Bottling plants stack full beer crates on pallets all day. By hand the work is heavy and slow, and the top layers are out of comfortable reach. They need a palletizing robot arm with a gripper that takes a row of four crates from a conveyor and sets it down on a pallet, upright, layer upon layer.

A crate measures 400 x 300 x 280 mm, weighs 18 kg and has hand holes in its walls. Eight make a layer on a 1,200 x 800 mm pallet, in two rows that touch. Some crates arrive wet from the washer. Conveyors and pallets may stand on any side. The control cabinet stands apart.

The maker is a builder of automation equipment with machining, sheet-metal, welding, painting and assembly shops. It buys castings, forgings, mouldings, extrusions, gears, drives, pneumatics and electronics from the usual suppliers.

| Need | Target or limit |
|---|---|
| Yearly volume | 300 |
| Payload at the tool mounting, gripper included | 180 kg |
| Middle of the row, from the robot's upright axis | at least 2.5 m, at every layer |
| Undersides of the crates, above the floor | 150 mm to 1.9 m |
| Working directions | full circle |
| Half turn with a full row | 3.5 s at most |
| Space taken on the floor | 1.75 x 1.75 m at most |
| Total mass | 2.5 t at most |
| Heaviest single lift, by the plant's fork truck | 1.5 t at most |
| Tool mounting | ISO 9409-1, 160 mm pitch circle, six M10 |
| Protection | IP65 |
| Supply | 400 V three-phase, air at 6 bar |
| Loss of power or air | row stays held |

# The design

**Where the shoulder has to stand**

Four crates weigh 72 kg, so the gripper may weigh 108 kg. I allow 788 mm from the tool flange to the undersides of the crates and 285 mm from the flange up to the wrist's pitch axis. That axis then works between 1,223 and 2,973 mm above the floor.

With links of 1,250 and 1,350 mm, a shoulder 350 mm out from the swing axis and a wrist offset of 260 mm, the row's middle at 2.5 m puts the pitch axis 1,890 mm out from the shoulder. If the robot stood on the floor, its shoulder would be at 750 mm and the top layer 2,918 mm away, but the links reach only 2,600. Longer links would add torque at every joint. I put the robot on a welded box 1,380 mm high instead. The shoulder stands at 2,130 mm, near the middle of the working height. At 2.5 m the lower arm is 12° above level for the bottom layer and 63° for the top one.

**Keeping the crates upright**

The crates never tilt, so four driven axes are enough: swing, shoulder, elbow and flange. A fifth motor could hold the wrist level, but it would ride at the end of the forearm and hold 180 x 9.81 x 0.26 = 459 Nm all day. Two parallelograms do it without a drive. A rear link keeps a rocker at the elbow level, and a front rod passes that on to the wrist.

The price is a dead centre. The rocker's front lever stands at 36°, and a forearm in line with it could not hold the wrist. The controller keeps the forearm between -105 and +19° from level. At +19° the rod still has a lever of 500 x sin 17° = 146 mm, so the payload's 459 Nm pull on the rod with 3.1 kN. Under a push, the 45 x 3 aluminium tube would buckle only at about 33 kN. One degree past each limit, a buffer on the forearm meets a step in the rocker.

If the rear link broke, the wrist would tip and drop the row. A full-speed crash into the rocker's lower stop with the arm level would bring a link of A356 to about its yield, some 190 MPa. I cast it in ductile iron EN-GJS-500-7 instead, which yields at 320 MPa and breaks at 500, or 1.7 and 2.6 times as much. It weighs about 13 kg more, which adds 13 x 9.81 x 0.625 = 80 Nm at the shoulder.

**Torque, axis by axis**

*Shoulder.* Stretched out, it holds an estimated 8.9 kNm, and even at 2.5 m about 7.0. That is the reducer's whole rating, so the arm needs help. An oil cylinder with two nitrogen accumulators pulls on a lug behind the shoulder. Its ring area of 2,313 mm² at 116 bar gives 27 kN, which on a 211 mm lever takes off over 5.6 kNm with the arm level. The drive keeps under 3.3. At 235:1, rated torque asks 30 Nm of a 36 Nm motor.

*Elbow.* It holds 3.4 kNm against 4.4 rated. At 192:1 that rating asks 23 Nm of the same motor type.

*Swing.* The payload brings 180 x 3.21² = 1,850 kg m² and the arm an estimated 1,300. At 4.9 kNm the swing reaches 105°/s in 1.2 s, and a half turn takes 2.9 s. The ratio is 37.34 x 5 = 187, so the motor gives 26 Nm. The reducer's own bearing pair carries the robot. I estimate a tilting moment of 11 kNm at full stretch, to be confirmed against its rating.

*Flange.* Taken as an even bar 1.72 m long, 180 kg has 44 kg m². 750 Nm turns it up at 17 rad/s². At 81:1 the smaller motor gives 9.3 of its 11 Nm.

**Turning more than once round**

A full circle with some overlap needs ±185°, which no fixed stop allows. A dog on the column therefore pushes a trailing slider along a channel in the base onto a buffer at either end. The buffers are aluminium cups that fold up: 130 kN over 45 mm takes 5.85 kJ. At full speed, reach and load the arm and payload bring 5.3 kJ, and the motor's rotor, about 7 kg and 100 mm across, and the large gear that it drives add some 0.8. That is too much: the cups need a longer stroke or a higher force, worked out with the drive still pushing, before release. They are renewed after an overrun, so the guard round them is two halves that come off sideways.

The cables hang in a loop inside the pedestal and rise 1.3 m along the swing axis, which twists them by about 140° a metre. A hatch of 600 x 900 mm gives access. From the column two conduits run over the lower arm to the forearm, one for the drives and one for the gripper. At the flange a rotary union with twelve slip rings passes air and signals.

**Holding four crates by two**

Two rows of 400 mm fill the 800 mm pallet, so there is no room for a jaw between them. I clamp each row at its ends. An 80 mm cylinder with a 25 mm rod pulls each jaw in with 4,536 mm² x 0.6 MPa = 2.7 kN. The two middle crates hang by friction. At 0.2 between dry crates, two faces hold 1,088 N against their 353 N. When wet, at 0.1, that is only 1.5 times their weight, and the row may be moved at 0.25 g at most.

A lever and two ties make the jaws move alike. Two 63 mm cylinders lift the frame by 100 mm while the arm rests. They pull 2.8 kN together, more than the whole 180 kg weigh. Their 32 mm rods run in two bushes each and serve as guides, which saves separate columns but leaves the rods to take the side loads.

Bistable valves and piloted check valves keep jaws and lift where they are. A pressure switch allows a lift only from 5.5 bar, at which the two middle crates are still held 1.4 times over when wet. That is too little where a crate could fall on someone: the clamp cylinders need a 100 mm bore, as 7,363 mm² x 0.55 MPa = 4.0 kN holds the wet pair 2.3 times over. The gripper's frame and jaws must be strengthened for that force, the frame's bridges raised to clear the bigger cylinders, the extra mass saved elsewhere in the gripper, and the crates tested under it.

**Making it, 300 a year**

Base and column are ductile iron, for stiffness where mass matters least. The rear link is of the same iron, for its strength in a crash. Lower arm, forearm, rocker and wrist housing are A356, since they are swung at every pick. All are sand castings: cores give the hollow shapes, and the moulds suit this number. They ask for draft, 1.5° as a rule, and about 3 mm of stock on machined faces. A carbon-fibre forearm would be lighter, but it needs a lay-up process of its own. The shell is cast with 7 mm walls, then bonded and dowelled to its two end fittings, whose milled shoulders set the length.

Pedestal and gripper frame are welded from cut plate and sections. The seats for the base and the rails are faced after welding. Pins, flanges and caps are turned. Motors, reducers, bearings, cylinders, rails and valves are bought.

**Building and serving it**

The pedestal is anchored first. Base, swing reducer and column go on as one unit, then the shoulder reducer with the lower arm, the forearm with the elbow reducer, the rocker, the wrist, the links and the counterbalance. The gripper's head and its frame are built aside and hung under the flange in turn, and the wiring and its covers come last. The shoulder, elbow and flange motors come out with their input gears, the swing motor with its pinion. Each axis is zeroed by a feeler in a notch.

For moving, fork pockets are bolted to the column by two M24 fit bolts a side. Each shank takes about 45 kN, or 92 MPa.

**Against the brief**

- Volume, 300: the processes suit it; not costed.
- Payload, 180 kg: met by the axis sums; load test to come. The gripper's estimated 108 kg and four crates use all of it, so the gripper must be weighed.
- Reach, 2.5 m at every layer: met; 2.86 m at the lowest, with the arm level.
- Heights, 150 mm to 1.9 m: met at 2.5 m.
- Full circle: met, 370°.
- Half turn in 3.5 s: 2.9 s by calculation with dry crates. Missed with wet ones: 0.25 g at 2.5 m allows about 1 rad/s, so it takes over 4 s. With the stronger grip, 0.4 g both inward and along the path keeps a twofold reserve and allows 1.25 rad/s, or 3.3 s, to be timed on the first robot.
- Floor space: met, 1,460 x 1,560 mm.
- Total mass: met by estimate, 2,255 kg.
- Heaviest lift: met by estimate, 1,320 kg for robot and gripper without the pedestal.
- Tool mounting: met, six M10 on a 160 mm pitch circle.
- IP65: to be tested.
- Supply: met for air at 6 bar, by a coupling; the 400 V end in the cabinet, which is not part of this design.
- Row held without power or air: provided for, to be tested.

Some weak spots remain. A full-speed crash into the rocker's lower stop with the arm level loads the rear link and its bearings hard, so both are checked when a buffer is renewed. The bearings' share has yet to be worked out against their static rating. Both conduits bend tightly over the elbow when the arm is stretched; if the radius there is below what the moving cables allow, the run between the clamps must be lengthened. The gripper can reach the pedestal and the arm within the axes' limits, and the cell's program must keep it off them.

The stronger clamping and the swing's stronger buffers aren't drawn yet, and both hold up release.

design.py (build123d, millimetres) builds the pieces and their assembly, and ends with product, the parts list, where each made piece names the folder of its shop programs. Its other words: bodies: what moves as one, the first standing still; joins: how the copies of a body hold; joints: a tree, each at 0 in the pose drawn; stops: copies that meet at the end of a range; loops: pins that close a linkage; couples: gears, screws, belts and cables; followers: pushed along until they touch; order: each copy with the way it comes from, and how far; show: about six seconds of the product at work; stands: false if it is held, hung or bolted down; mounted: what a wall, door or bench holds; pushed: stays until it is moved on; yearly: how many are made in a year; spec: the ratings, loads, sizes and flows of such a product; drives: what moves each axis; tools: tool points with their payload; unit: two parts of one bought reducer or screw; harnesses: wires and cables with their ends, holds and runs, cut to length; tolerances: datums, sizes and fits that matter, by piece. Part 1 of 6:

FILE: design.py
"""Four-axis palletizing robot for 180 kg, on a box pedestal, with a clamp gripper for a row of four crates."""
import functools
import math
from bisect import bisect
from contextlib import contextmanager
from itertools import accumulate
from typing import NamedTuple

from build123d import *


# ---------------------------------------------------------------- axes and pose
PEDESTAL_HEIGHT = 1380
SHOULDER = (350, 750)  # out from the swing axis, up from the mounting face
ARM_LENGTH, FOREARM_LENGTH = 1250, 1350
WRIST_OUT, WRIST_DROP = 260, 285
LEVER, REAR_LEVER_ANGLE, FRONT_LEVER_ANGLE = 500, 152, 36  # the short sides of the two parallelograms
TRUNNION = (-390, 610)  # rear pivot of the counterbalance
LUG_RADIUS, LUG_ANGLE = 217, 104  # where it pulls on the lower arm
SWING_ANGLE, ARM_ANGLE, FOREARM_ANGLE = 14, 61.5, -56.5
DRAFT, STOCK, LEAD_IN = 1.5, 3, 0.8  # of all castings
EDGE_BREAK = 0.3
PRESS = 0.03  # interference of the bearings' seats, N7: more would take up their play, and each stands against a shoulder
CORD, GROOVE_DEPTH, GROOVE_WIDTH = 3, 2.3, 4  # O-rings at rest, squeezed by 23%
O_RING_STRETCH = 1.02  # each is bought so much smaller than it is drawn, so that it hugs its groove
SEAL_LEAD, SEAL_MOUTH = 3.3, 2.4  # a turned bore that an O-ring enters opens by so much over that length, 20 degrees a side; a milled one at 30

X, Y, Z = Vector(1, 0, 0), Vector(0, 1, 0), Vector(0, 0, 1)


def polar(radius, angle, centre=(0, 0)):
    return centre[0] + radius * math.cos(math.radians(angle)), centre[1] + radius * math.sin(math.radians(angle))


ELBOW = polar(ARM_LENGTH, ARM_ANGLE, SHOULDER)
PITCH_AXIS = polar(FOREARM_LENGTH, FOREARM_ANGLE, ELBOW)
REAR_EYE, FRONT_EYE = polar(LEVER, REAR_LEVER_ANGLE), polar(LEVER, FRONT_LEVER_ANGLE)
BRACKET_EYE = polar(LEVER, REAR_LEVER_ANGLE, SHOULDER)
LUG = polar(LUG_RADIUS, LUG_ANGLE)
BALANCER_LINE = Vector(polar(LUG_RADIUS, LUG_ANGLE + ARM_ANGLE, SHOULDER)) - Vector(TRUNNION)

# The arm's pieces are drawn in its plane: x outward or along the link, y up, z along the hinges toward the lower arm's side.
LEVER_PLANE, LEVER_HALF = -92.5, 16.5  # rocker, link bracket and the wrist's bow
EYE_HALF, EYE_GAP = 22, 5  # eyes of the rear link and the front rod
EYE_OFFSET = LEVER_HALF + EYE_GAP + EYE_HALF
BALANCER_PLANE = 210

BASE = Pos(0, 0, PEDESTAL_HEIGHT)
TURRET = BASE * Rot(0, 0, SWING_ANGLE)
SIDE = TURRET * Rot(90, 0, 0)
ARM = SIDE * Pos(*SHOULDER) * Rot(0, 0, ARM_ANGLE)
ROCKER = SIDE * Pos(*ELBOW, LEVER_PLANE)
FOREARM = SIDE * Pos(*ELBOW) * Rot(0, 0, FOREARM_ANGLE)
WRIST = SIDE * Pos(*PITCH_AXIS)
HAND = WRIST * Pos(WRIST_OUT, 0) * Rot(-90, 0, 0)  # on the flange axis, z up
REAR_LINK = SIDE * Pos(*BRACKET_EYE, LEVER_PLANE + EYE_OFFSET) * Rot(0, 0, ARM_ANGLE)
FRONT_ROD = ROCKER * Pos(*FRONT_EYE, -EYE_OFFSET) * Rot(0, 0, FOREARM_ANGLE)
BALANCER = SIDE * Pos(*TRUNNION, BALANCER_PLANE) * Rot(0, 0, math.degrees(math.atan2(BALANCER_LINE.Y, BALANCER_LINE.X)))
GRIPPER = HAND * Pos(0, 0, -WRIST_DROP) * Rot(0, 0, -SWING_ANGLE)
FLIP = Rot(180, 0, 0)

# ---------------------------------------------------------------- kinds of features
THREAD_PITCH = {3: 0.5, 4: 0.7, 5: 0.8, 6: 1, 8: 1.25, 10: 1.5, 12: 1.75, 16: 2, 20: 2.5, 24: 3}
CLEARANCE = {3: 3.4, 4: 4.5, 5: 5.5, 6: 6.6, 8: 9, 10: 11, 12: 13.5, 16: 17.5, 20: 22, 24: 26}
HEAD = {3: 5.5, 4: 7, 5: 8.5, 6: 10, 8: 13, 10: 16, 12: 18, 16: 24}  # ISO 4762
COUNTERSINK = 2.24  # ISO 10642: head across over thread


class Holes(NamedTuple):
    """Like holes, each from its spot against the way out. depth: of the wall, or of the thread or the full diameter in a blind hole."""
    spots: list
    out: Vector
    d: float
    depth: float
    blind: bool = False
    tapped: bool = False
    reamed: bool = False
    sunk: float = 0  # depth of a counterbore
    cone: bool = False  # countersunk
    screw: int = 0
    pitch: float = 0

    @property
    def drill_d(self):
        return self.d - self.pitch if self.tapped else self.d - 0.2 if self.reamed else self.d

    @property
    def drill_depth(self):
        return self.depth + self.blind * (3 * self.pitch if self.tapped else 0.6 * self.reamed)

    @property
    def mouth_d(self):
        return HEAD[self.screw] + 2 if self.sunk else COUNTERSINK * self.screw

    def tool(self):
        r, core, over = self.d / 2, self.drill_d / 2, 0.5 if self.sunk or self.cone else 2
        mouth = [(r, over)]
        if self.sunk:
            mouth = [(self.mouth_d / 2, over), (self.mouth_d / 2, -self.sunk), (r, -self.sunk)]
        if self.cone:
            mouth = [(self.mouth_d / 2 + over, over), (r, r - self.mouth_d / 2)]
        end = [(r, -self.depth), (0, -self.depth)]
        if self.blind:
            end = [(r, -self.depth), (core, -self.depth), (core, -self.drill_depth)] if self.tapped else [(r, -self.drill_depth)]
            end.append((0, -self.drill_depth - core * math.tan(math.radians(31))))
        return lathed([(0, over), *mouth, *end])


class Seat(NamedTuple):
    """Round faces or bores that are milled: each has its floor at its spot and is open for depth along the way out. cored: the diameter that is open before."""
    spots: list
    out: Vector
    d: float
    depth: float
    cored: float = 0
    fit: bool = False  # H7, with a lead-in at its mouth; over 100 it is circled, and brought to size by the cutter's offset
    seal: bool = False  # an O-ring enters it
    deep: bool = False  # out of the chamfer mill's reach: what enters it has the lead-in

    @property
    def lead_in(self):
        """Its length, and its angle to the axis."""
        return (SEAL_LEAD, 30) if self.seal else (LEAD_IN, 45)

    def tool(self):
        r, (length, angle) = self.d / 2, self.lead_in
        mouth = [(r, self.depth - length), (r + length * math.tan(math.radians(angle)), self.depth)] if self.fit and not self.deep else [(r, self.depth)]
        return lathed([(0, 0), (r, 0), *mouth, (0, self.depth)])


class Flat(NamedTuple):
    """Oblong faces, pockets or windows that are milled, as Seat; their length lies along the way named."""
    spots: list
    out: Vector
    length: float
    width: float
    depth: float
    corner: float = 11
    along: Vector = X

    def tool(self):
        turn = Plane((0, 0, 0), z_dir=self.out).location.inverse() * Plane((0, 0, 0), self.along, self.out).location
        return turn * Solid.extrude(outline(oblong(self.length, self.width, self.corner)), Z * self.depth)


class Groove(NamedTuple):
    """A groove as wide as its cutter, along an outline about its spot."""
    spots: list
    out: Vector
    circles: list
    width: float
    depth: float

    def tool(self):
        inner, outer = (outline(self.circles, -self.depth, grow).outer_wire() for grow in both(self.width / 2))
        return Solid.extrude(Face(outer, [inner]), Z * self.depth)


class Pocket(NamedTuple):
    """A milled pocket, whose outline lies on the plane of its floor. stock: the most that stands inside its wall before."""
    floor: Plane
    circles: list
    depth: float
    stock: float

    @property
    def out(self):
        return self.floor.z_dir

    def solid(self):
        rims = [outline(self.circles, z, grow).outer_wire() for z, grow in ((0, 0), (self.depth - LEAD_IN, 0), (self.depth, LEAD_IN))]
        return self.floor * Solid.make_loft(rims, ruled=True)


class Spigot(Pocket):
    """An outline that is left standing on a milled shoulder, which reaches out by stock."""

    def solid(self):
        return self.floor * Solid.extrude(Face(outline(self.circles, grow=self.stock).outer_wire(), [outline(self.circles).outer_wire()]), Z * self.depth)


class Turned(NamedTuple):
    """A piece of the lathe: its outside and its bore as (diameter, z) with z rising. Square outer corners get the chamfer."""
    outside: list
    inside: list = []
    chamfer: float = 0.5

    def points(self):
        back = self.inside[::-1] or [(0, self.outside[-1][1]), (0, self.outside[0][1])]
        corners, points = [Vector(d / 2, z) for d, z in self.outside + back], []
        for a, b, c in zip(corners[-1:] + corners, corners, corners[1:] + corners[:1]):
            u, v = (b - a).normalized(), (c - b).normalized()
            square = b.X > 0 and u.cross(v).Z > 0.99 and min((b - a).length, (c - b).length) > 2.5 * self.chamfer > 0
            points += [b - u * self.chamfer, b + v * self.chamfer] if square else [b]
        return [(p.X, p.Y) for p in points]


def steps(start, *lands):
    """(diameter, z) points of lands that follow each other from start, each as (diameter, z at its end)."""
    starts = [start] + [z for _, z in lands]
    return [p for (d, z1), z0 in zip(lands, starts) for p in ((d, z0), (d, z1))]


def grooved(d, bore, z):
    """Two lands of a spigot of diameter d in that bore: up to an O-ring's groove about z, and the groove."""
    return (d, z - GROOVE_WIDTH / 2), (bore - 2 * GROOVE_DEPTH, z + GROOVE_WIDTH / 2)


def seal_mouth(bore, z):
    """The lead-in for an O-ring, at the low end of a turned bore."""
    return [(bore + SEAL_MOUTH, z), (bore, z + SEAL_LEAD)]


def tapped(spots, out, size, depth, blind=True, pitch=0):
    return Holes(spots, out, size, depth, blind, tapped=True, screw=size, pitch=pitch or THREAD_PITCH[size])


def oil_ports(spots, out, depth, blind=True):
    """DIN 3852, M10 x 1."""
    return tapped(spots, out, 10, depth, blind, 1)


def clear(spots, out, size, depth, **more):
    return Holes(spots, out, CLEARANCE[size], depth, screw=size, **more)


def tie_holes(spots, across, depth):
    """A pair of holes for a cable tie at each spot."""
    return Holes([tuple(Vector(spot) + across * side) for spot in spots for side in (-10, 10)], Z, 8, depth)


def ring(radius, count, z, start=0.0, centre=(0, 0)):
    return [(*polar(radius, start + 360 * k / count, centre), z) for k in range(count)]


def grid(xs, ys, zs):
    return [(x, y, z) for x in xs for y in ys for z in zs]


def level(spots, z):
    return [(p[0], p[1], z) for p in spots]


def both(size, middle=0):
    return middle - size, middle + size


def upright(spots):
    """Spots given with z up, in the arm's plane."""
    return [(x, z, -y) for x, y, z in spots]


def standing(spot, out):
    return Plane(Vector(spot), z_dir=out).location


def machine(*features):
    """Cuts holes, seats, flats, grooves and pockets out of the piece that is being built."""
    for feature in features:
        if isinstance(feature, Pocket):
            add(feature.solid(), mode=Mode.SUBTRACT, clean=False)
        else:
            tool = feature.tool()
            add([standing(spot, feature.out) * tool for spot in feature.spots], mode=Mode.SUBTRACT, clean=False)


def break_rims(piece, way, *heights):
    """Breaks the outer edges of the faces that are milled across that way, at those heights."""
    faces = [face for face in piece.faces().filter_by(Axis((0, 0, 0), way)) if any(abs(face.center().dot(way) - height) < 0.001 for height in heights)]
    chamfer([edge for face in faces for edge in face.outer_wire().edges()], EDGE_BREAK)


def break_mouths(piece, *patterns):
    """Breaks both edges of through holes that stay open."""
    ends = [Vector(spot) - holes.out * depth for holes in patterns for spot in holes.spots for depth in (0, holes.depth)]
    chamfer([edge for edge in piece.edges().filter_by(GeomType.CIRCLE) if any((edge.arc_center - end).length < 0.001 for end in ends)], EDGE_BREAK)


# ---------------------------------------------------------------- sketches and drafted bodies
def half_section(points):
    """The face that (radius, z) points enclose."""
    return Face(Wire.make_polygon([(r, 0, z) for r, z in points]))


def lathed(points, blend=0):
    face = half_section(points)
    if blend:
        face = face.fillet_2d(blend, [v for v in face.vertices() if v.X > 0])
    return Solid.revolve(face, 360, Axis.Z)


def disc(d, z0, z1, centre=(0, 0)):
    return Solid.make_cylinder(d / 2, z1 - z0, Plane((*centre, z0)))


def block(xs, ys, zs):
    return Solid.make_box(xs[1] - xs[0], ys[1] - ys[0], zs[1] - zs[0], Plane((xs[0], ys[0], zs[0])))


def oblong(length, width, corner, centre=(0, 0)):
    return [(centre[0] + i * (length / 2 - corner), centre[1] + j * (width / 2 - corner), corner) for i, j in ((-1, -1), (1, -1), (1, 1), (-1, 1))]


def swung(circles, angle, centre=(0, 0)):
    """Those circles, turned about the origin and then moved to centre."""
    return [(*tuple(Vector(x, y).rotate(Axis.Z, angle) + Vector(centre))[:2], r) for x, y, r in circles]


def sector(radius, width, half_angle):
    """A piece of a ring about +x, with radial ends."""
    inner, outer = both(width / 2, radius)
    return [(*polar(inner, -half_angle), 0), (*polar(outer, -half_angle), 0), (0, 0, outer), (*polar(outer, half_angle), 0), (*polar(inner, half_angle), 0), (0, 0, -inner)]


def bent_slot(radius, width, half_angle):
    """The same with round ends, whose centres lie at that angle."""
    return [(*polar(radius, -half_angle), width / 2), (0, 0, radius + width / 2), (*polar(radius, half_angle), width / 2), (0, 0, width / 2 - radius)]


def outline(circles, z=0.0, grow=0.0):
    """The face inside a line laid anticlockwise round circles (x, y, radius). A negative radius is a hollow curve, 0 a sharp corner, and a radius alone an arc that touches both neighbours."""
    def circle(before, this, after):
        if isinstance(this, tuple):
            return Vector(*this[:2], z), this[2] + grow
        a, b, to_a, to_b = Vector(*before[:2], z), Vector(*after[:2], z), abs(this - before[2]), abs(this - after[2])
        way = (b - a).normalized()
        along = (to_a ** 2 - to_b ** 2) / (2 * (b - a).length) + (b - a).length / 2
        return a + way * along + Z.cross(way) * math.copysign(math.sqrt(to_a ** 2 - along ** 2), this), this + grow

    circles = [circle(*three) for three in zip(circles[-1:] + circles, circles, circles[1:] + circles[:1])]
    if len(circles) == 1:
        return Face(Wire.make_circle(circles[0][1], Plane(circles[0][0])))
    pairs = list(zip(circles, circles[1:] + circles[:1]))
    ways = [math.atan2((b - a).Y, (b - a).X) + math.asin(round((ra - rb) / (b - a).length, 12)) for (a, ra), (b, rb) in pairs]
    right = lambda way: Vector(math.sin(way), -math.cos(way))
    edges = []
    for ((a, ra), (b, rb)), before, way in zip(pairs, ways[-1:] + ways, ways):
        if ra:
            turn = (way - before) % math.tau - math.tau * (ra < 0)
            edges.append(Edge.make_three_point_arc(*(a + right(before + turn * t) * ra for t in (0, 0.5, 1))))
        if (b - a).length - abs(ra - rb) > 1e-6:
            edges.append(Edge.make_line(a + right(way) * ra, b + right(way) * rb))
    return Face(Wire(edges))


def drafted(circles, z0, z1, parting=0.0, edge=0, draft=DRAFT, grow=0):
    """That outline from z0 to z1, at full size nearest the parting and leaning in from there (out, with a negative draft). edge rounds its narrow ends."""
    widest, slope = min(max(parting, z0), z1), math.tan(math.radians(draft))
    solid = Solid.make_loft([outline(circles, z, grow - abs(z - widest) * slope).outer_wire() for z in sorted({z0, widest, z1})], ruled=True)
    ends = [z for z in (z0, z1) if (z != widest) == (draft > 0)]
    rims = [e for e in solid.edges() if any(abs((e @ 0).Z - z) + abs((e @ 1).Z - z) < 1e-4 for z in ends)]
    return solid.fillet(edge, rims) if edge else solid


def boss(centre, d, z0, z1, parting=0.0, edge=0, draft=DRAFT):
    return drafted([(*centre[:2], d / 2)], z0, z1, parting, edge, draft)


def folded(points, thickness, radius):
    """The section of a bent sheet, whose middle line runs through points and which has that inside radius at each corner."""
    points = [Vector(p) for p in points]
    ways = [(b - a).normalized() for a, b in zip(points, points[1:])]
    sides = []
    for side in (1, -1):
        rim = [(points[0] + ways[0].cross(Z) * side * thickness / 2, 0)]
        for p, u, v in zip(points[1:], ways, ways[1:]):
            centre = p + (v - u).normalized() * (radius + thickness / 2) / math.cos(math.radians(u.get_angle(v)) / 2)
            rim.append((centre, radius + thickness if u.cross(v).Z * side > 0 else -radius))
        sides += (rim + [(points[-1] + ways[-1].cross(Z) * side * thickness / 2, 0)])[::side]
    return outline([(p.X, p.Y, r) for p, r in sides])


def gear_outline(module, teeth, backlash, z):
    """Involute teeth of 20 degrees, one of them on +x."""
    pitch = module * teeth / 2
    base, tip, root = pitch * math.cos(math.radians(20)), pitch + module, pitch - 1.25 * module
    involute = lambda r: math.sqrt(max(r * r / base ** 2 - 1, 0)) - math.acos(min(base / r, 1))
    half = lambda r: math.degrees((math.pi * module / 2 - backlash) / (2 * pitch) + involute(pitch) - involute(r))
    foot, edges = max(base, root), []
    for k in range(teeth):
        at = lambda r, angle: Vector(*polar(r, 360 * k / teeth + angle), z)
        for side in (-1, 1):
            edges.append(Edge.make_three_point_arc(*(at(r, side * half(r)) for r in (foot, (foot + tip) / 2, tip))))
            if root < foot:
                edges.append(Edge.make_line(at(root, side * half(root)), at(foot, side * half(foot))))
        edges.append(Edge.make_three_point_arc(at(tip, -half(tip)), at(tip, 0), at(tip, half(tip))))
        edges.append(Edge.make_three_point_arc(at(root, half(root)), at(root, 180 / teeth), at(root, 360 / teeth - half(root))))
    return Face(Wire(edges))


# ---------------------------------------------------------------- sculpted bodies
def section(x, y0, y1, z0, z1, n, mid, slope):
    """The outline across X at x: y0 to y1 wide at height mid, z0 to z1 high. n, above and below: 2 an ellipse, 6 nearly square. Both halves lean in from mid by slope, the draft."""
    y, half, edges = (y0 + y1) / 2, (y1 - y0) / 2, []
    for high, power in zip((z1 - mid, z0 - mid), n):
        lean = min(slope * abs(high), 0.6 * half)
        turns = [k * math.pi / 400 for k in range(401)]
        rise = [abs(math.sin(t)) ** (2 / power) if 0 < k < 400 else 0 for k, t in enumerate(turns)]
        fine = [Vector(x, y + (half - lean * r) * math.copysign(abs(math.cos(t)) ** (2 / power), math.cos(t)), mid + high * r) for t, r in zip(turns, rise)]
        run = [0, *accumulate((b - a).length for a, b in zip(fine, fine[1:]))]
        spots = [(bisect(run, s := run[-1] * k / 12) - 1, s) for k in range(1, 12)]
        points = [fine[0], *(fine[i] + (fine[i + 1] - fine[i]) * ((s - run[i]) / (run[i + 1] - run[i])) for i, s in spots), fine[-1]]
        ways = [Vector(0, -lean, way * high).normalized() * (run[-1] / 12) for way in (1, -1)]
        edges.append(Edge.make_spline(points, ways, parameters=list(range(13)), scale=False))
    return Wire(edges)


def barrel_end(row, depth):
    """Rows that close an end over depth as a barrel about z, which narrows at its tip for draft."""
    x, y0, y1, z0, z1, n, mid = row
    y, rows = (y0 + y1) / 2, []
    for f in (0.12, 0.2, 0.3, 0.4, 0.5, 0.6, 0.7, 0.8, 0.87, 0.93, 0.97, 0.99, 1):
        fz = 1 - (1 - f) ** 4 * 1.3
        rows.append((x + depth * (1 - math.sqrt(1 - f * f)), y + (y0 - y) * f, y + (y1 - y) * f, mid + (z0 - mid) * fz, mid + (z1 - mid) * fz, n, mid))
    return rows


def even(rows):
    """Rows at even steps, on curves that pass through the given ones and never overshoot them."""
    flat = [(*r[:5], *(r[5] if isinstance(r[5], tuple) else (r[5], r[5])), r[6]) for r in rows]
    gaps = [math.hypot(b[0] - a[0], max(abs(v - u) for u, v in zip(a[1:5], b[1:5]))) for a, b in zip(flat, flat[1:])]
    rates = [[(v - u) / h for u, v in zip(a, b)] for a, b, h in zip(flat, flat[1:], gaps)]
    slopes = [rates[0], *([2 * p * q / (p + q) if p * q > 0 else 0 for p, q in zip(a, b)] for a, b in zip(rates, rates[1:])), rates[-1]]
    out, count = [], min(max(round(sum(gaps) / 25), 20), 30)
    for i in range(count):
        s, k = i * sum(gaps) / (count - 1), 0
        while k < len(gaps) - 1 and s > gaps[k]:
            s, k = s - gaps[k], k + 1
        t, h = s / gaps[k], gaps[k]
        r = [(1 + 2 * t) * (1 - t) ** 2 * a + t * (1 - t) ** 2 * h * p + t * t * (3 - 2 * t) * b + t * t * (t - 1) * h * q for a, b, p, q in zip(flat[k], flat[k + 1], slopes[k], slopes[k + 1])]
        out.append((*r[:5], (r[5], r[6]), r[7]))
    return out


def sculpted(rows, mid=0.0, wall=0.0, start=0, end=0, draft=2.5, at=Plane.XY):
    """A smooth solid along X through rows (x, y0, y1, z0, z1, n), widest at height mid. start, end: the radius of a barrel that closes that end. With wall: the room inside."""
    rows = [(*r, mid) for r in rows]
    if wall:
        near = [(rows[max(k - 1, 0)], rows[min(k + 1, len(rows) - 1)]) for k in range(len(rows))]
        rows = [(r[0], *(r[i] + wall * math.hypot(1, (b[i] - a[i]) / (b[0] - a[0])) * (1 if i % 2 else -1) for i in range(1, 5)), *r[5:]) for r, (a, b) in zip(rows, near)]
    if start:
        rows = barrel_end(rows[0], start) + rows[1:]
    if end:
        rows = rows[:-1] + barrel_end(rows[-1], -end)[::-1]
    rows = even(rows)
    near = [(rows[max(k - 1, 0)], rows[min(k + 1, len(rows) - 1)]) for k in range(len(rows))]
    steep = [min(math.hypot(1, max(abs(b[1] - a[1]), abs(b[2] - a[2])) / (b[0] - a[0])), 4) for a, b in near]
    return Solid.make_loft([at * section(*r, math.tan(math.radians(draft)) * s) for r, s in zip(rows, steep)])


def turned_piece(profile, *features):
    with BuildPart() as piece:
        revolve(half_section(profile.points()), Axis.Z)
        machine(*features)
    return piece.part


def plate_piece(circles, thickness, *features):
    with BuildPart() as piece:
        extrude(outline(circles), thickness, dir=Z)
        machine(*features)
    return piece.part


def deburred_plate(circles, thickness, *features, windows=()):
    with BuildPart() as piece:
        extrude(outline(circles), thickness, dir=Z)
        for window in windows:
            extrude(outline(window), thickness, dir=Z, mode=Mode.SUBTRACT)
        chamfer(piece.faces().filter_by(Plane.XY).edges(), EDGE_BREAK)
        machine(*features)
    return piece.part


# ---------------------------------------------------------------- standard parts
ACROSS_FLATS, NUT_HEIGHT = {10: 16, 20: 30, 24: 36}, {10: 8.4, 20: 18}
WASHERS = {6: (6.4, 12, 1.6), 10: (10.5, 20, 2), 20: (21, 37, 3), 24: (25, 44, 4)}  # ISO 7089: bore, outside, thickness


def hexagon(across, z):
    return Face(Wire.make_polygon(ring(across / math.sqrt(3), 6, z)))


def make_screw(standard, size, length):
    r, key = size / 2, round(size * (0.8 if standard == "ISO4762" else 0.62))
    shank = [(0, -length), (r - 0.6, -length), (r, 0.6 - length)]
    with BuildPart() as screw:
        if standard == "ISO4017":
            revolve(half_section(shank + [(r, 0), (0, 0)]), Axis.Z)
            extrude(hexagon(ACROSS_FLATS[size], 0), 0.625 * size, dir=Z)
        else:
            head = {"ISO4762": [(r, 0), (HEAD[size] / 2, 0), (HEAD[size] / 2, 0.9 * size), (HEAD[size] * 0.44, size)],
                    "ISO7380": [(r, 0), (1.75 * r, 0), (1.75 * r, 0.16 * r), (1.45 * r, 0.65 * r), (0.8 * r, 1.1 * r)],
                    "ISO10642": [(r, r - COUNTERSINK * r), (COUNTERSINK * r, 0)]}[standard]
            revolve(half_section(shank + head + [(0, head[-1][1])]), Axis.Z)
            extrude(hexagon(key, head[-1][1]), 0.4 * size, dir=-Z, mode=Mode.SUBTRACT)
    return screw.part


def make_ring(bore, outside, height):
    """A washer, seal, bearing ring or grommet."""
    return turned_piece(Turned(steps(0, (outside, height)), steps(0, (bore, height)), 0))


def make_bearing_ring(sizes, outer, pitch=0):
    """The two rings meet along the balls or rollers, which are left off"""
    bore, outside, width = sizes
    pitch = (pitch or (bore + outside) / 2) + 0.04 * outer
    race = steps(0, (pitch - 4, width / 4 - 0.02 * outer), (pitch + 4, 3 * width / 4 + 0.02 * outer), (pitch - 4, width))
    return turned_piece(Turned(steps(0, (outside, width)), race, 0) if outer else Turned(race, steps(0, (bore, width)), 0))


def make_nut(size):
    with BuildPart() as nut:
        extrude(hexagon(ACROSS_FLATS[size], 0), NUT_HEIGHT[size], dir=Z)
        Hole(size / 2)
    return nut.part


def make_set_screw(size, length):
    with BuildPart() as screw:
        revolve(half_section([(0, -length), (0.4 * size, -length), (size / 2, 0.1 * size - length), (size / 2, 0), (0, 0)]), Axis.Z)
        extrude(hexagon(size / 2, 0), 0.6 * size, dir=-Z, mode=Mode.SUBTRACT)
    return screw.part


def make_rod(d, z0, z1):
    return turned_piece(Turned(steps(z0, (d, z1))))


def make_dowel(d, length):
    return turned_piece(Turned(steps(0, (d, length)), chamfer=d / 10))


def make_pillar(size, length):
    """A hexagon spacer with a stud below and a tapped hole above."""
    with BuildPart() as pillar:
        extrude(hexagon(HEAD[size], 0), length, dir=Z)
        add(disc(size, -1.5 * size, 0))
        machine(tapped([(0, 0, length)], Z, size, 2 * size))
    return pillar.part


def make_oil_plug():
    """DIN 908, M10 x 1."""
    with BuildPart() as plug:
        revolve(half_section(Turned(steps(-8, (10, 0), (14, 3))).points()), Axis.Z)
        extrude(hexagon(5, 3), 5, dir=-Z, mode=Mode.SUBTRACT)
    return plug.part


NIPPLE_LENGTH, NIPPLE_THREAD = 27, 12
NIPPLE_PORT = oil_ports([(0, 0, NIPPLE_LENGTH)], Z, 10)


def make_oil_nipple():
    with BuildPart() as nipple:
        extrude(hexagon(14, 0), NIPPLE_LENGTH, dir=Z)
        add(disc(NIPPLE_PORT.d, -NIPPLE_THREAD, 0))
        Hole(2.5)
        machine(NIPPLE_PORT)
    return nipple.part


FITTING_MOUTH, ELBOW_MOUTH = (0, 0, 24), (24, 0, 18)


def make_hose_fitting(elbow):
    """A push-in fitting for a 10 mm hose, with a taper thread M10 x 1."""
    with BuildPart() as fitting:
        extrude(hexagon(17, 1), 7, dir=Z)
        add([disc(NIPPLE_PORT.d, -8, 1), disc(16, 8, FITTING_MOUTH[2] + 3 * elbow)])
        if elbow:
            add(standing(ELBOW_MOUTH, -X) * disc(15, 0, ELBOW_MOUTH[0]))
            add(standing(ELBOW_MOUTH, -X) * disc(5, 0, ELBOW_MOUTH[0]), mode=Mode.SUBTRACT)
        add(disc(6, -8, FITTING_MOUTH[2]), mode=Mode.SUBTRACT)
    return fitting.part


# ---------------------------------------------------------------- end stops
# A dog meets a buffer just past each end of the controller's range. The buffers are light-alloy cups that fold up at an even force, and are renewed after an overrun.
# At full speed, reach and load the swing brings 5.3 kJ and the shoulder 2.8: their buffer takes 130 kN over 45 mm. The elbow brings 0.64 kJ, and its buffer takes 85 kN over 20 mm.
BUFFER_STUD, OVERRUN = (12, 16), 1


class Buffer(NamedTuple):
    """A cup that stands on z = 0, with a stud under its foot."""
    d: float
    bore: float
    foot: float
    length: float

    @property
    def profile(self):
        size, stud = BUFFER_STUD
        return Turned(steps(-stud, (size, -4), (9.4, 0), (self.d, self.length)), steps(-stud, (0, self.foot), (self.bore, self.length)), 0.8)


STOP_BUFFER, ELBOW_BUFFER = Buffer(45, 36, 10, 90), Buffer(37, 30, 8, 43)
ROCKER_BUFFER = Buffer(22, 17.5, 5, 40)  # softer, as the rear link takes its thrust


class Stop(NamedTuple):
    """A buffer at that radius from a hinge and at that z. It is struck at that angle, and faces anticlockwise (way 1) or clockwise."""
    buffer: Buffer
    radius: float
    z: float
    angle: float
    way: int

    @property
    def ahead(self):
        return Vector(polar(1, self.angle + 90 * self.way))

    def lug(self, length, width, centre=(0, 0), stock=0):
        """The outline of the cast lug that the buffer stands on."""
        return swung(oblong(width, length, 4, (self.radius, self.way * (stock - self.buffer.length - length / 2))), self.angle, centre)

    def dog(self, inner, outer, tail, span, turn):
        """The outline of the other link's dog, which strikes once the hinge has turned so far: a piece of a ring over span degrees, whose outer radius falls to tail."""
        corners = [(inner + 4, 4), (outer - 4, 4), polar(tail - 4, span), polar(inner + 4, span)]
        a, b, c, d = swung([(x, self.way * y, 4) for x, y in corners], self.angle + turn)[::self.way]
        return [a, b, outer, c, d, -inner]

    def tap(self, lean=0, centre=(0, 0)):
        """The hole for its stud, square to the lug's flank, which leans toward lean x z by the draft."""
        out = self.ahead + Z * lean * math.tan(math.radians(DRAFT))
        return tapped([tuple(Vector(*polar(self.radius, self.angle, centre), self.z) - self.ahead * self.buffer.length)], out.normalized(), BUFFER_STUD[0], BUFFER_STUD[1] + 3)

    def cast(self, circles, root, tip):
        """A drafted lug or dog from root to tip in z, which has that outline at the buffer's axis."""
        return drafted(circles, *sorted((root, tip)), root, edge=2, grow=abs(self.z - root) * math.tan(math.radians(DRAFT)))


def make_stop_buffer():
    return turned_piece(STOP_BUFFER.profile)


def make_elbow_buffer():
    return turned_piece(ELBOW_BUFFER.profile)


def make_rocker_buffer():
    return turned_piece(ROCKER_BUFFER.profile)


# ---------------------------------------------------------------- zeroing gauges, from the cartridge's seat; inside
# The zeroing probe is set on the cartridge and presses the feeler onto the other link; the axis stands at its gauge angle where the feeler sinks deepest into the notch.
# Without the probe the spring holds the feeler clear. Its travel is no joint
FEELER_D, SHORT_FEELER, LONG_FEELER, FEELER_GAP = 4, 30, 90, 1  # ground rod, f7
CARTRIDGE_END, FEELER_SPRING = -14, (0.5, 6, 9, 14)  # wire, outside, fitted and free length
SPRING_SEAT, FEELER_CLIP = 2, (3.2, 7, 0.6)  # DIN 6799: groove, outside, thickness
CARTRIDGE = Turned(steps(CARTRIDGE_END, (12, -4), (9, 0), (20, 14)), steps(CARTRIDGE_END, (FEELER_D, 14)), 1)
SPRING_ROOM = Seat([(0, 0, SPRING_SEAT)], Z, 9, 14 - SPRING_SEAT)
FEELER_CLIPS_AT = (SPRING_SEAT + FEELER_SPRING[2], CARTRIDGE_END - FEELER_CLIP[2])  # one seats the spring, the other stops the feeler
GAUGE_ANGLES = {"swing": 0, "arm": 125, "fold": 110, "flange": 0}


def feeler(reach):
    groove, _, thickness = FEELER_CLIP
    lands = [land for z in sorted(FEELER_CLIPS_AT) for land in ((FEELER_D, z - 0.05), (groove, z + thickness + 0.05))]
    return Turned([(0.6, -reach), *steps(3 - reach, *lands, (FEELER_D, max(FEELER_CLIPS_AT) + 2.5))], chamfer=0)


def notch(spot, out):
    """The cone that a spot drill leaves, with a small hole at its point."""
    return Holes([spot], out, 1.5, 4, blind=True, cone=True, screw=3)


def make_gauge_cartridge():
    return turned_piece(CARTRIDGE, SPRING_ROOM)


def make_short_feeler():
    return turned_piece(feeler(SHORT_FEELER))


def make_long_feeler():
    return turned_piece(feeler(LONG_FEELER))


def make_feeler_spring():
    wire, outside, fitted, _ = FEELER_SPRING
    return make_ring(outside - 2 * wire, outside, fitted)


def make_feeler_clip():
    groove, outside, thickness = FEELER_CLIP
    with BuildPart() as clip:
        add(make_ring(*FEELER_CLIP))
        add(block((0, outside), both(0.42 * groove), (0, thickness)), mode=Mode.SUBTRACT)
    return clip.part


# ---------------------------------------------------------------- servo motors: flange face at z = 0, shaft toward +z
class Servo(NamedTuple):
    name: str
    kg: float
    size: float
    length: float
    spigot: float
    bolt_circle: float
    screw: int
    shaft: float
    shaft_length: float
    key: float
    draw_screw: int

    @property
    def flange(self):
        return self.screw + 2

    @property
    def bolts(self):
        return clear(ring(self.bolt_circle / 2, 4, -self.flange, 45), -Z, self.screw, self.flange)

    @property
    def shaft_hole(self):
        return tapped([(0, 0, self.shaft_length)], Z, self.draw_screw, {8: 19, 12: 28}[self.draw_screw])  # DIN 332-2

    @property
    def sockets(self):
        """Mouths of the angled M23 sockets for power and resolver, which face +y."""
        return [(self.size / 2 + 19, 25, z - self.length) for z in (48, 15)]

    @property
    def room(self):
        return self.bolt_circle - 4 * self.screw


MAIN_SERVO = Servo("AC servo motor, flange 192, keyed shaft 32, 600 V, 36 Nm (107 peak), 21 A, with 24 V brake, resolver, PTC winding sensor and shaft seal", 33, 192, 320, 180, 215, 12, 32, 58, 10, 12)
HAND_SERVO = Servo("AC servo motor, flange 126, keyed shaft 24, 600 V, 11 Nm (35 peak), 8 A, with 24 V brake, resolver, PTC winding sensor and shaft seal", 12, 126, 205, 110, 130, 8, 24, 36, 8, 8)
SHAFT_SHOULDER, KEY_HEIGHT, MOTOR_BEARING = 10, 3, 16


def make_motor_housing(m):
    with BuildPart() as housing:
        with BuildSketch():
            Rectangle(m.size, m.size)
            Circle(m.bolt_circle / 2 + 14, mode=Mode.INTERSECT)
        extrude(amount=-m.flange)
        for z0, z1, inset in ((m.flange, 0.7 * m.length, 6), (0.7 * m.length, 0.71 * m.length, 9), (0.71 * m.length, m.length, 6)):
            with BuildSketch(Plane.XY.offset(-z1)):
                Rectangle(m.size - inset, m.size - inset)
                Rectangle(*[m.bolt_circle - HEAD[m.screw] - inset] * 2, rotation=45, mode=Mode.INTERSECT)
            extrude(amount=z1 - z0)
        revolve(half_section(Turned(steps(-1, (m.spigot - 0.04, 4))).points()), Axis.Z)
        for x, y, z in m.sockets:
            add(block((m.size / 2 - 4, x + 13), both(13), both(13, z)))
            add(standing((x, y, z), Y) * disc(23, -y, 0))
        rear = -0.7 * m.length
        room = steps(6 - m.length, (m.room, rear - MOTOR_BEARING), (2.5 * m.shaft, rear), (m.room, -4 - MOTOR_BEARING), (2.5 * m.shaft, -4), (m.shaft + 8.2, 4))
        revolve(half_section(Turned(room, chamfer=0).points()), Axis.Z, mode=Mode.SUBTRACT)
        machine(m.bolts)
    return housing.part


def make_motor_stator(m):
    front, rear, heads = -26, 6 - 0.7 * m.length, 0.06 * m.length
    return turned_piece(Turned(steps(rear, (m.room - 12, rear + heads), (m.room, front - heads), (m.room - 12, front)), steps(rear, (0.6 * m.room + 2, front))))


def make_motor_rotor(m):
    journal, rear = m.shaft + 8, -0.7 * m.length
    shaft = Turned(steps(9 - m.length, (16, 30 - m.length), (journal, rear + 20), (0.6 * m.room, -40), (journal, SHAFT_SHOULDER), (m.shaft, m.shaft_length)))
    with BuildPart() as rotor:
        revolve(half_section(shaft.points()), Axis.Z)
        add(block((m.shaft / 2 - 4, m.shaft / 2 + KEY_HEIGHT), both(m.key / 2), (SHAFT_SHOULDER + 3, m.shaft_length - 3)))  # DIN 6885 key
        machine(m.shaft_hole)
    return rotor.part


def make_motor_brake(m):
    return turned_piece(Turned(steps(28 - m.length, (m.room - 10, -0.7 * m.length - MOTOR_BEARING)), steps(28 - m.length, (m.shaft + 9, -0.7 * m.length - MOTOR_BEARING))))


# ---------------------------------------------------------------- cycloidal reducers: the carrier's face at z = 0, spur stage at the far end
class Reducer(NamedTuple):
    name: str
    kg: tuple  # case, carrier, a main bearing, a disc, a crankshaft, input gear
    ratio: float
    carrier: float
    case: float
    rim: float
    rim_z: tuple
    length: float
    bore: float
    crank_radius: float
    sun: float
    case_bolts: Holes
    carrier_bolts: Holes
    input_gear: Turned

    @property
    def discs(self):
        """Where the pair of discs begins, and the width of one."""
        return round(0.34 * self.length) + 1, round(0.13 * self.length)

    @property
    def bearings(self):
        """Where each main bearing begins, and their width."""
        z, width = self.discs
        return (18, z + 2 * width + 1), z - 19

    @property
    def groove(self):
        """The middle of the O-ring on the case's spigot."""
        return self.rim_z[1] + 6

    @property
    def pin(self):
        return self.carrier / 36

    @property
    def journal(self):
        return round((self.carrier - self.bore) * 0.12)


ECCENTRIC, SLEEVE, HAND_SLEEVE = 1.5, 48, 36
ELBOW_BOLTS = [(*polar(r, group + a), 0) for group in (0, 120, 240) for r, angles in ((112, (-24, -8, 8, 24)), (88, (-18, 0, 18))) for a in angles]
SWING_REDUCER = Reducer("hollow cycloidal reducer RV-500C, 4900 Nm", (34, 74, 7, 14, 2.1, 3.7), 37.34, 430, 500, 570, (85, 120), 130, 138, 150, 170,
                        clear(ring(268, 24, 85, 7.5), -Z, 12, 35), tapped(ring(185, 18, 0), -Z, 16, 30),
                        Turned(steps(103, (160, 108), (150, 114), (170, 136), (204, 152), (156, 169), (150.02, 189)), steps(103, (138, 189))))
INPUT_RACE = Turned(steps(102.98, (160.04, 108.02), (150.04, 114)), chamfer=0)  # the bearing of its input gear, without the balls
SHOULDER_REDUCER = Reducer("cycloidal reducer RV-700N, 7000 Nm", (18, 40, 2.7, 6.5, 2, 0.78), 235, 290, 336, 395, (50, 80), 125, 50, 80, 24,
                           clear(ring(184, 24, 50, 7.5), -Z, 12, 30), tapped(ring(128, 16, 0, 11.25), -Z, 16, 28),
                           Turned(steps(-29, (SLEEVE, 28), (24, 123))))
ELBOW_REDUCER = Reducer("cycloidal reducer RV-450E, 4410 Nm", (19.2, 27.7, 2.2, 4.5, 1.5, 0.73), 192, 256, 304, 370, (15, 60), 115, 26, 72, 24,
                        clear(ring(169, 24, 15, 7.5), -Z, 12, 45, sunk=13), tapped(ELBOW_BOLTS, -Z, 12, 26),
                        Turned(steps(92, (24, 170), (SLEEVE, 227))))
HAND_REDUCER = Reducer("cycloidal reducer RV-110E, 1078 Nm", (5.2, 5.5, 0.4, 1.1, 0.45, 0.19), 81, 150, 190, 244, (32, 47), 75, 20, 44, 18,
                       clear(ring(113, 12, 32, 15), -Z, 10, 15), tapped(ring(40, 12, 0), -Z, 12, 16),
                       Turned(steps(54, (18, 76), (HAND_SLEEVE, 107))))
CENTRE_GEAR_TAPS = tapped(ring(92, 6, 152), Z, 8, 16, blind=False)
HAND_CASE_TAPS = tapped(ring(114, 3, HAND_REDUCER.rim_z[0], 60), -Z, 6, 15, blind=False)  # its jacking threads
# The two reducers that stand upright drain through their carriers, from just above the output seal.
DRAIN_AT = (0, 160)
CARRIER_DRAINS = {SWING_REDUCER.name: [Holes([(*DRAIN_AT, 0)], -Z, 8, 44), Holes([(0, SWING_REDUCER.carrier / 2, 20)], Y, 6, SWING_REDUCER.carrier / 2 - DRAIN_AT[1])],
                  HAND_REDUCER.name: [Holes([(*polar(HAND_REDUCER.carrier / 2, 15), 19)], Vector(polar(1, 15)), 4, HAND_REDUCER.carrier / 2)]}


def make_reducer_case(g):
    (front, rear), width = g.bearings
    outside = steps(10, (g.case - 0.04, g.rim_z[0]), (g.rim, g.rim_z[1]), *grooved(g.case - 0.04, g.case, g.groove), (g.case - 0.04, g.length))
    inside = steps(10, (g.case - 16, front + width), (g.carrier + 12, rear), (g.case - 16, g.length))
    with BuildPart() as case:
        revolve(half_section(Turned(outside, inside).points()), Axis.Z)
        with BuildSketch(Plane.XY.offset(g.discs[0])):
            with PolarLocations(g.carrier / 2 + 6, 40, 4.5):
                Circle(g.pin / 2)  # ring pins
        extrude(amount=2 * g.discs[1])
        machine(g.case_bolts, *[HAND_CASE_TAPS] * (g is HAND_REDUCER))
    return case.part


def make_reducer_carrier(g):
    z, width = g.discs
    with BuildPart() as carrier:
        revolve(half_section(Turned(steps(0, (g.carrier - 0.06, z - 1)), steps(0, (g.bore, z - 1))).points()), Axis.Z)
        with BuildSketch(Plane.XY.offset(z - 1)):
            with PolarLocations(g.crank_radius, 3, 60):
                Circle(g.journal)  # posts
        extrude(amount=2 * width + 2)
        with BuildSketch(Plane.XY.offset(z + 2 * width + 1)):
            Circle(g.carrier / 2 - 0.03)
            Circle(g.bore / 2, mode=Mode.SUBTRACT)
            with PolarLocations(g.crank_radius, 3):
                Circle(g.journal / 2, mode=Mode.SUBTRACT)
        extrude(amount=g.length - 17 - z - 2 * width)
        if g is SWING_REDUCER:
            revolve(half_section(INPUT_RACE.points()), Axis.Z, mode=Mode.SUBTRACT)
            revolve(half_section(Turned(seal_mouth(g.bore, 0), chamfer=0).points()), Axis.Z, mode=Mode.SUBTRACT)
        machine(g.carrier_bolts, *CARRIER_DRAINS.get(g.name, ()))
    return carrier.part


def make_reducer_disc(g, side):
    """A cycloid disc, thrown to that side. Its lobes are left off"""
    with BuildPart() as cycloid:
        with BuildSketch(Plane((side * ECCENTRIC, 0, g.discs[0] + g.discs[1]))):
            Circle(g.carrier / 2 + 5.7 - g.pin / 2 - ECCENTRIC)
            Circle(g.bore / 2 + 3, mode=Mode.SUBTRACT)
            with PolarLocations(g.crank_radius, 3, 60):
                Circle(g.journal + 2, mode=Mode.SUBTRACT)
            with PolarLocations(g.crank_radius, 3):
                Circle(0.75 * g.journal, mode=Mode.SUBTRACT)
        extrude(amount=side * g.discs[1])
    return cycloid.part


def make_reducer_crank(g):
    z, width = g.discs
    with BuildPart() as crank:
        add(disc(1.5 * g.journal, z, z + width, (-ECCENTRIC, 0)))
        add(disc(1.5 * g.journal, z + width, z + 2 * width, (ECCENTRIC, 0)))
        add(disc(g.journal, z + 2 * width, g.length - 14))
        add(disc(2 * g.crank_radius - g.sun - 0.6, g.length - 14, g.length - 2))  # spur gear, drawn at its pitch circle
    return crank.part


def draw_hole(g, motor):
    """The hole through an input gear for the screw that draws it onto the motor's shoulder, from the toothed end."""
    (_, teeth), (_, sleeve) = sorted((g.input_gear.outside[0], g.input_gear.outside[-1]))
    return clear([(0, 0, teeth)], Z * math.copysign(1, teeth - sleeve), motor.draw_screw, abs(teeth - sleeve))


def make_reducer_input(g, motor=None, motor_at=None):
    """The input gear: with a keyed sleeve for the motor that stands at motor_at, or with a flange for the centre gear."""
    with BuildPart() as gear:
        revolve(half_section(g.input_gear.points()), Axis.Z)
        if motor:
            machine(draw_hole(g, motor))
            add(motor_at * disc(motor.shaft, 0, motor.shaft_length + 1), mode=Mode.SUBTRACT)
            add(motor_at * block((0, motor.shaft / 2 + KEY_HEIGHT + 0.3), both(motor.key / 2), (0, motor.shaft_length)), mode=Mode.SUBTRACT)
        else:
            machine(CENTRE_GEAR_TAPS)
    return gear.part


# ---------------------------------------------------------------- hose fittings
CONDUIT, HOSE_PITCH = 42, 58
TWIN_CLAMP = (30, 108, 54)
TWIN_CLAMP_HOLE = clear([(0, 0, TWIN_CLAMP[2])], Z, 8, TWIN_CLAMP[2])


class Holder(NamedTuple):
    """A hinged ring on a foot that is screwed on from below; the hose runs along x."""
    bore: float
    outside: float
    width: float
    height: float


HOSE_RING, HOSE_HOLDER, LINE_HOLDER = Holder(CONDUIT, 92, 34, 48), Holder(CONDUIT, 60, 30, 42), Holder(17, 30, 20, 30)
CABLE_CLIP, LOOP_CLAMP, CLIP_STUD = Holder(19, 32, 20, 66), Holder(32, 48, 30, 66), 12
TALL_CLIP = CABLE_CLIP._replace(height=95)  # holds the elbow motor's cables outside the buffers' way

HOLDER_TAP = tapped([(0, 0, 0)], -Z, 8, 15)


def make_twin_clamp():
    with BuildPart() as clamp:
        Box(*TWIN_CLAMP, align=(Align.CENTER, Align.CENTER, Align.MIN))
        fillet(clamp.edges().filter_by(Axis.X).group_by(Axis.Z)[-1], 10)
        with Locations(*[(0, y, TWIN_CLAMP[2] / 2) for y in both(HOSE_PITCH / 2)]):
            Cylinder(CONDUIT / 2, TWIN_CLAMP[0], rotation=(0, 90, 0), mode=Mode.SUBTRACT)
        machine(TWIN_CLAMP_HOLE)
    return clamp.part


def make_holder(h, stud=0):
    with BuildPart() as holder:
        with Locations((0, 0, h.height)):
            Cylinder(h.outside / 2, h.width, rotation=(0, 90, 0))
        fillet(holder.edges().filter_by(GeomType.CIRCLE), (h.outside - h.bore) / 5)
        add(block(both(9), both(11), (0, h.height)))
        with Locations((0, 0, h.height)):
            Cylinder(h.bore / 2, h.width, rotation=(0, 90, 0), mode=Mode.SUBTRACT)
        if stud:
            add(disc(HOLDER_TAP.d, -stud, 0))
        else:
            machine(HOLDER_TAP)
    return holder.part


# ---------------------------------------------------------------- base, in its own frame on the mounting face
BASE_FLAT, GUARD_SEAT, SWING_SEAT, BOLT_SEAT = 445, 88, 160, 34
BASE_OUTSIDE = [(0, -STOCK), (500, -STOCK), (499, 25), (441, GUARD_SEAT), (355, GUARD_SEAT), (245, 148), (236, 168), (0, 168)]
BASE_ROOM = [(0, -40), (412, -40), (409, 69), (347, 69), (238, 127), (0, 127)]
BOLT_POCKET = oblong(160, 214, 16, (508, 0))
BASE_BOLTS = clear([(*polar(465, corner + a), BOLT_SEAT) for corner in (45, 135, 225, 315) for a in both(8.5)], Z, 24, BOLT_SEAT)
BASE_CLAMPING = Holes(ring(392, 6, GUARD_SEAT, 15), Z, 8, 25)  # for the fixture; they also drain the guard
# The guard is two like halves, each screwed from outside to two lugs and lying on a third, so that the stop can be reached on the built robot
GUARD_SHEET, GUARD_RADIUS, GUARD_LEAN, GUARD_SLANT, GUARD_HALF = 2, 427, 9.6, 234, 89.9  # inside at its foot; degrees; along its side; degrees
GUARD_FOOT, GUARD_LUG_AT, GUARD_LUG_TOP, GUARD_SIDES = GUARD_SEAT + 1, 60, 146, both(90)


def on_guard(slant, out=0):
    """Radius and z, so far up the guard's side and so far out from its inside."""
    return polar(out, GUARD_LEAN, polar(slant, 90 + GUARD_LEAN, (GUARD_RADIUS, GUARD_FOOT)))


def guard_screws(angle, out=0):
    """The spots of one lug's two screws, and their way out."""
    return [(*polar(r, angle), z) for r, z in (on_guard(slant, out) for slant in (15, 45))], X.rotate(Axis.Y, -GUARD_LEAN).rotate(Axis.Z, angle)


GUARD_TAPS = [tapped(*guard_screws(angle), 6, 12) for side in GUARD_SIDES for angle in both(GUARD_LUG_AT, side)]
SWING_BOLTS = clear(level(SWING_REDUCER.carrier_bolts.spots, 130), -Z, 16, 30)
BOX_FACE = -441  # the rear flat, milled for the junction box
TUNNELS = Holes([(BOX_FACE, y, 39) for y in (0, 62)], -X, 46, 60)
BOX_TAPS = tapped(grid([BOX_FACE], (-38, 100), (32, 56)), -X, 8, 16)
EARTH_TAP = tapped([(BOX_FACE, 31, 72)], -X, 6, 12)
BASE_PINS = Holes(ring(465, 2, BOLT_SEAT + 1.5, 45), Z, 20, BOLT_SEAT + 1.5, reamed=True)
# The swing turns more than once round, so its stop trails: the column's dog pushes a slider along a channel onto the buffer at either end
SWING_RANGE, STOP_RADIUS, STOP_FLOOR, STOP_BLOCK, SLIDER_FOOT = 185, 310, 129, 114, (65.6, 20)
DOG_HALF, TOOTH_HALF, SLIDER_HALF, CHANNEL_HALF = 8, 11, 11.5, 45  # degrees
SLIDER_TRAVEL = SWING_RANGE + OVERRUN - 180 + DOG_HALF + TOOTH_HALF
STOP_CHANNEL = Pocket(Plane.XY.offset(STOP_FLOOR), bent_slot(STOP_RADIUS, SLIDER_FOOT[0] + 0.4, CHANNEL_HALF), SLIDER_FOOT[1] + 0.3, 36)
STOP_TOP = STOP_FLOOR + STOP_CHANNEL.depth
STOP_TAPS = tapped([(*polar(r, angle), STOP_TOP) for r in both(44, STOP_RADIUS) for angle in range(-42, 43, 12)], Z, 10, 21)
SWING_STOPS, STOP_LUG_TOP = [Stop(STOP_BUFFER, STOP_RADIUS, 191, side * (SLIDER_TRAVEL + TOOTH_HALF), -side) for side in (-1, 1)], 216
SWING_BUFFER_TAPS = [stop.tap() for stop in SWING_STOPS]
STOP_FACES = [*(Flat([(*polar(STOP_RADIUS, angle), STOP_TOP)], Z, 150, 134, 2 * STOCK, along=Vector(polar(1, angle + 90))) for angle in range(-36, 37, 18)),
              *(Flat(level([tuple(Vector(tap.spots[0]) + tap.out * 12)], STOP_TOP), Z, 24, 156, STOP_LUG_TOP - STOP_TOP, along=tap.out) for tap in SWING_BUFFER_TAPS)]
SWING_GAUGE_AT, POST_Z = polar(350, 237), (120, 321)  # the post with the swing's notch
POST_TAP = tapped([(*SWING_GAUGE_AT, POST_Z[0])], Z, 20, 26)
# The swing's oil drains through the seat and a hose to a plug in the far wall
DRAIN_PORTS = [oil_ports([(*DRAIN_AT, BASE_ROOM[-1][1])], -Z, 11), oil_ports([(0, BASE_FLAT - 1, 35)], Y, 35, blind=False)]
DRAIN_WAY = Holes(DRAIN_PORTS[0].spots, -Z, 8, SWING_SEAT - BASE_ROOM[-1][1])
BASE_CUTS = [Seat([(0, 0, 0)], -Z, 1004, STOCK, 814),
             Seat(SWING_BOLTS.spots, -Z, 30, STOCK + 1),
             Seat([(0, 0, SWING_SEAT + 5)], Z, 480, STOCK, 410),
             Seat([(0, 0, SWING_SEAT)], Z, SWING_REDUCER.carrier, 5, 116, fit=True),
             Seat([(0, 0, SWING_SEAT - 6)], Z, 146, 6, 116, fit=True),
             Seat(BASE_BOLTS.spots, Z, 48, 3), Seat(POST_TAP.spots, Z, 46, STOCK),
             Flat([(BOX_FACE - 12, 0, -0.5)], Z, 24, 500, 92),
             *STOP_FACES, STOP_CHANNEL]
BASE_JIG = [BASE_BOLTS, BASE_PINS, SWING_BOLTS, TUNNELS, BOX_TAPS, EARTH_TAP, STOP_TAPS, *SWING_BUFFER_TAPS, *GUARD_TAPS, DRAIN_WAY, *DRAIN_PORTS, POST_TAP]


@functools.cache
def base_skin():
    with BuildPart() as skin:
        side = half_section(BASE_OUTSIDE)
        revolve(side.fillet_2d(8, [v for v in side.vertices() if 0 < v.Z < 160]), Axis.Z)
        add(drafted(oblong(2 * BASE_FLAT, 2 * BASE_FLAT, 30), -STOCK, 170, -STOCK), mode=Mode.INTERSECT)
        with PolarLocations(0, 4, 45):
            add(drafted(BOLT_POCKET, BOLT_SEAT + 1.5, 100, edge=4, draft=-2), mode=Mode.SUBTRACT)
        add(boss((0, 0), SWING_REDUCER.carrier - 2 * STOCK, SWING_SEAT + STOCK, 170, draft=-5), mode=Mode.SUBTRACT)
        add(drafted(bent_slot(STOP_RADIUS, STOP_BLOCK, CHANNEL_HALF + 5), GUARD_SEAT - 2, STOP_TOP + STOCK))
        add([drafted(stop.lug(80, 70, stock=STOCK + 2), GUARD_SEAT - 2, STOP_LUG_TOP, draft=1.2) for stop in SWING_STOPS])
        inside_guard = lathed([(0, GUARD_SEAT - 4), on_guard(-5), on_guard(GUARD_SLANT), (0, GUARD_LUG_TOP + 1)])
        guard_lug = drafted(oblong(50, 26, 4, (GUARD_RADIUS - 8, 0)), GUARD_SEAT - 2, GUARD_LUG_TOP) & Rot(0, 0, 90) * inside_guard
        add([Rot(0, 0, angle) * guard_lug for side in GUARD_SIDES for angle in (side, *both(GUARD_LUG_AT, side))])
        add(boss(SWING_GAUGE_AT, 42, GUARD_SEAT - 2, POST_Z[0] + STOCK))
    return skin.part


@functools.cache
def base_room():
    return lathed(BASE_ROOM, 10) + disc(120, 100, SWING_SEAT + STOCK)


def make_base():
    with BuildPart() as base:
        add(base_skin())
        add(base_room(), mode=Mode.SUBTRACT)
        machine(BASE_CLAMPING, *BASE_CUTS, *BASE_JIG)
    return base.part


SLIDER, SLIDER_HEIGHT, TOOTH_WIDTH = bent_slot(STOP_RADIUS, SLIDER_FOOT[0], SLIDER_HALF), 110, 46
SLIDER_TOOTH = Spigot(Plane.XY.offset(SLIDER_FOOT[1]), sector(STOP_RADIUS, TOOTH_WIDTH, TOOTH_HALF), SLIDER_HEIGHT - SLIDER_FOOT[1], 42)
STOP_COVER, STOP_COVER_THICKNESS = sector(STOP_RADIUS, STOP_BLOCK - 4, CHANNEL_HALF + 3), 12
STOP_SLOT = sector(STOP_RADIUS, TOOTH_WIDTH + 2, CHANNEL_HALF)
STOP_COVER_HOLES = clear(level(STOP_TAPS.spots, STOP_COVER_THICKNESS), Z, 10, STOP_COVER_THICKNESS)
DOG_THICKNESS, DOG_RADII, DOG_SPAN = 25, (252, 284, 330), 56  # it lies under the reducer's rim
DOG_SCREWS = 4  # of the reducer's, to each side of the tooth; the eight bear 490 kN in shear
DOG = [(*polar(DOG_RADII[0], -DOG_SPAN), 0), (*polar(DOG_RADII[1], -DOG_SPAN), 0), (0, 0, DOG_RADII[1]), *((*polar(r, -DOG_HALF), 0) for r in DOG_RADII[1:]),
       *((*polar(r, DOG_HALF), 0) for r in DOG_RADII[:0:-1]), (0, 0, DOG_RADII[1]), (*polar(DOG_RADII[1], DOG_SPAN), 0), (*polar(DOG_RADII[0], DOG_SPAN), 0), (0, 0, -DOG_RADII[0])]
DOG_HOLES = clear(level(SWING_REDUCER.case_bolts.spots[-DOG_SCREWS:] + SWING_REDUCER.case_bolts.spots[:DOG_SCREWS], 0), -Z, 12, DOG_THICKNESS)
NOTCH_POST = Turned(steps(-24, (POST_TAP.d, -6), (16, 0), (30, POST_Z[1] - POST_Z[0])), chamfer=1.5)
POST_HOLES = [notch((0, 0, POST_Z[1] - POST_Z[0]), Z), Holes([(15, 0, 170)], X, 8, 30)]  # the cross hole takes a tommy bar


def make_stop_slider():
    return plate_piece(SLIDER, SLIDER_HEIGHT, SLIDER_TOOTH)


def make_stop_cover():
    with BuildPart() as cover:
        extrude(outline(STOP_COVER), STOP_COVER_THICKNESS, dir=Z)
        extrude(outline(STOP_SLOT), STOP_COVER_THICKNESS, dir=Z, mode=Mode.SUBTRACT)
        machine(STOP_COVER_HOLES)
    return cover.part


def make_stop_dog():
    return plate_piece(DOG, DOG_THICKNESS, DOG_HOLES)


def make_notch_post():
    return turned_piece(NOTCH_POST, *POST_HOLES)


GUARD_HOLES = [clear(*guard_screws(angle, GUARD_SHEET), 6, GUARD_SHEET + 0.5) for angle in both(GUARD_LUG_AT)]
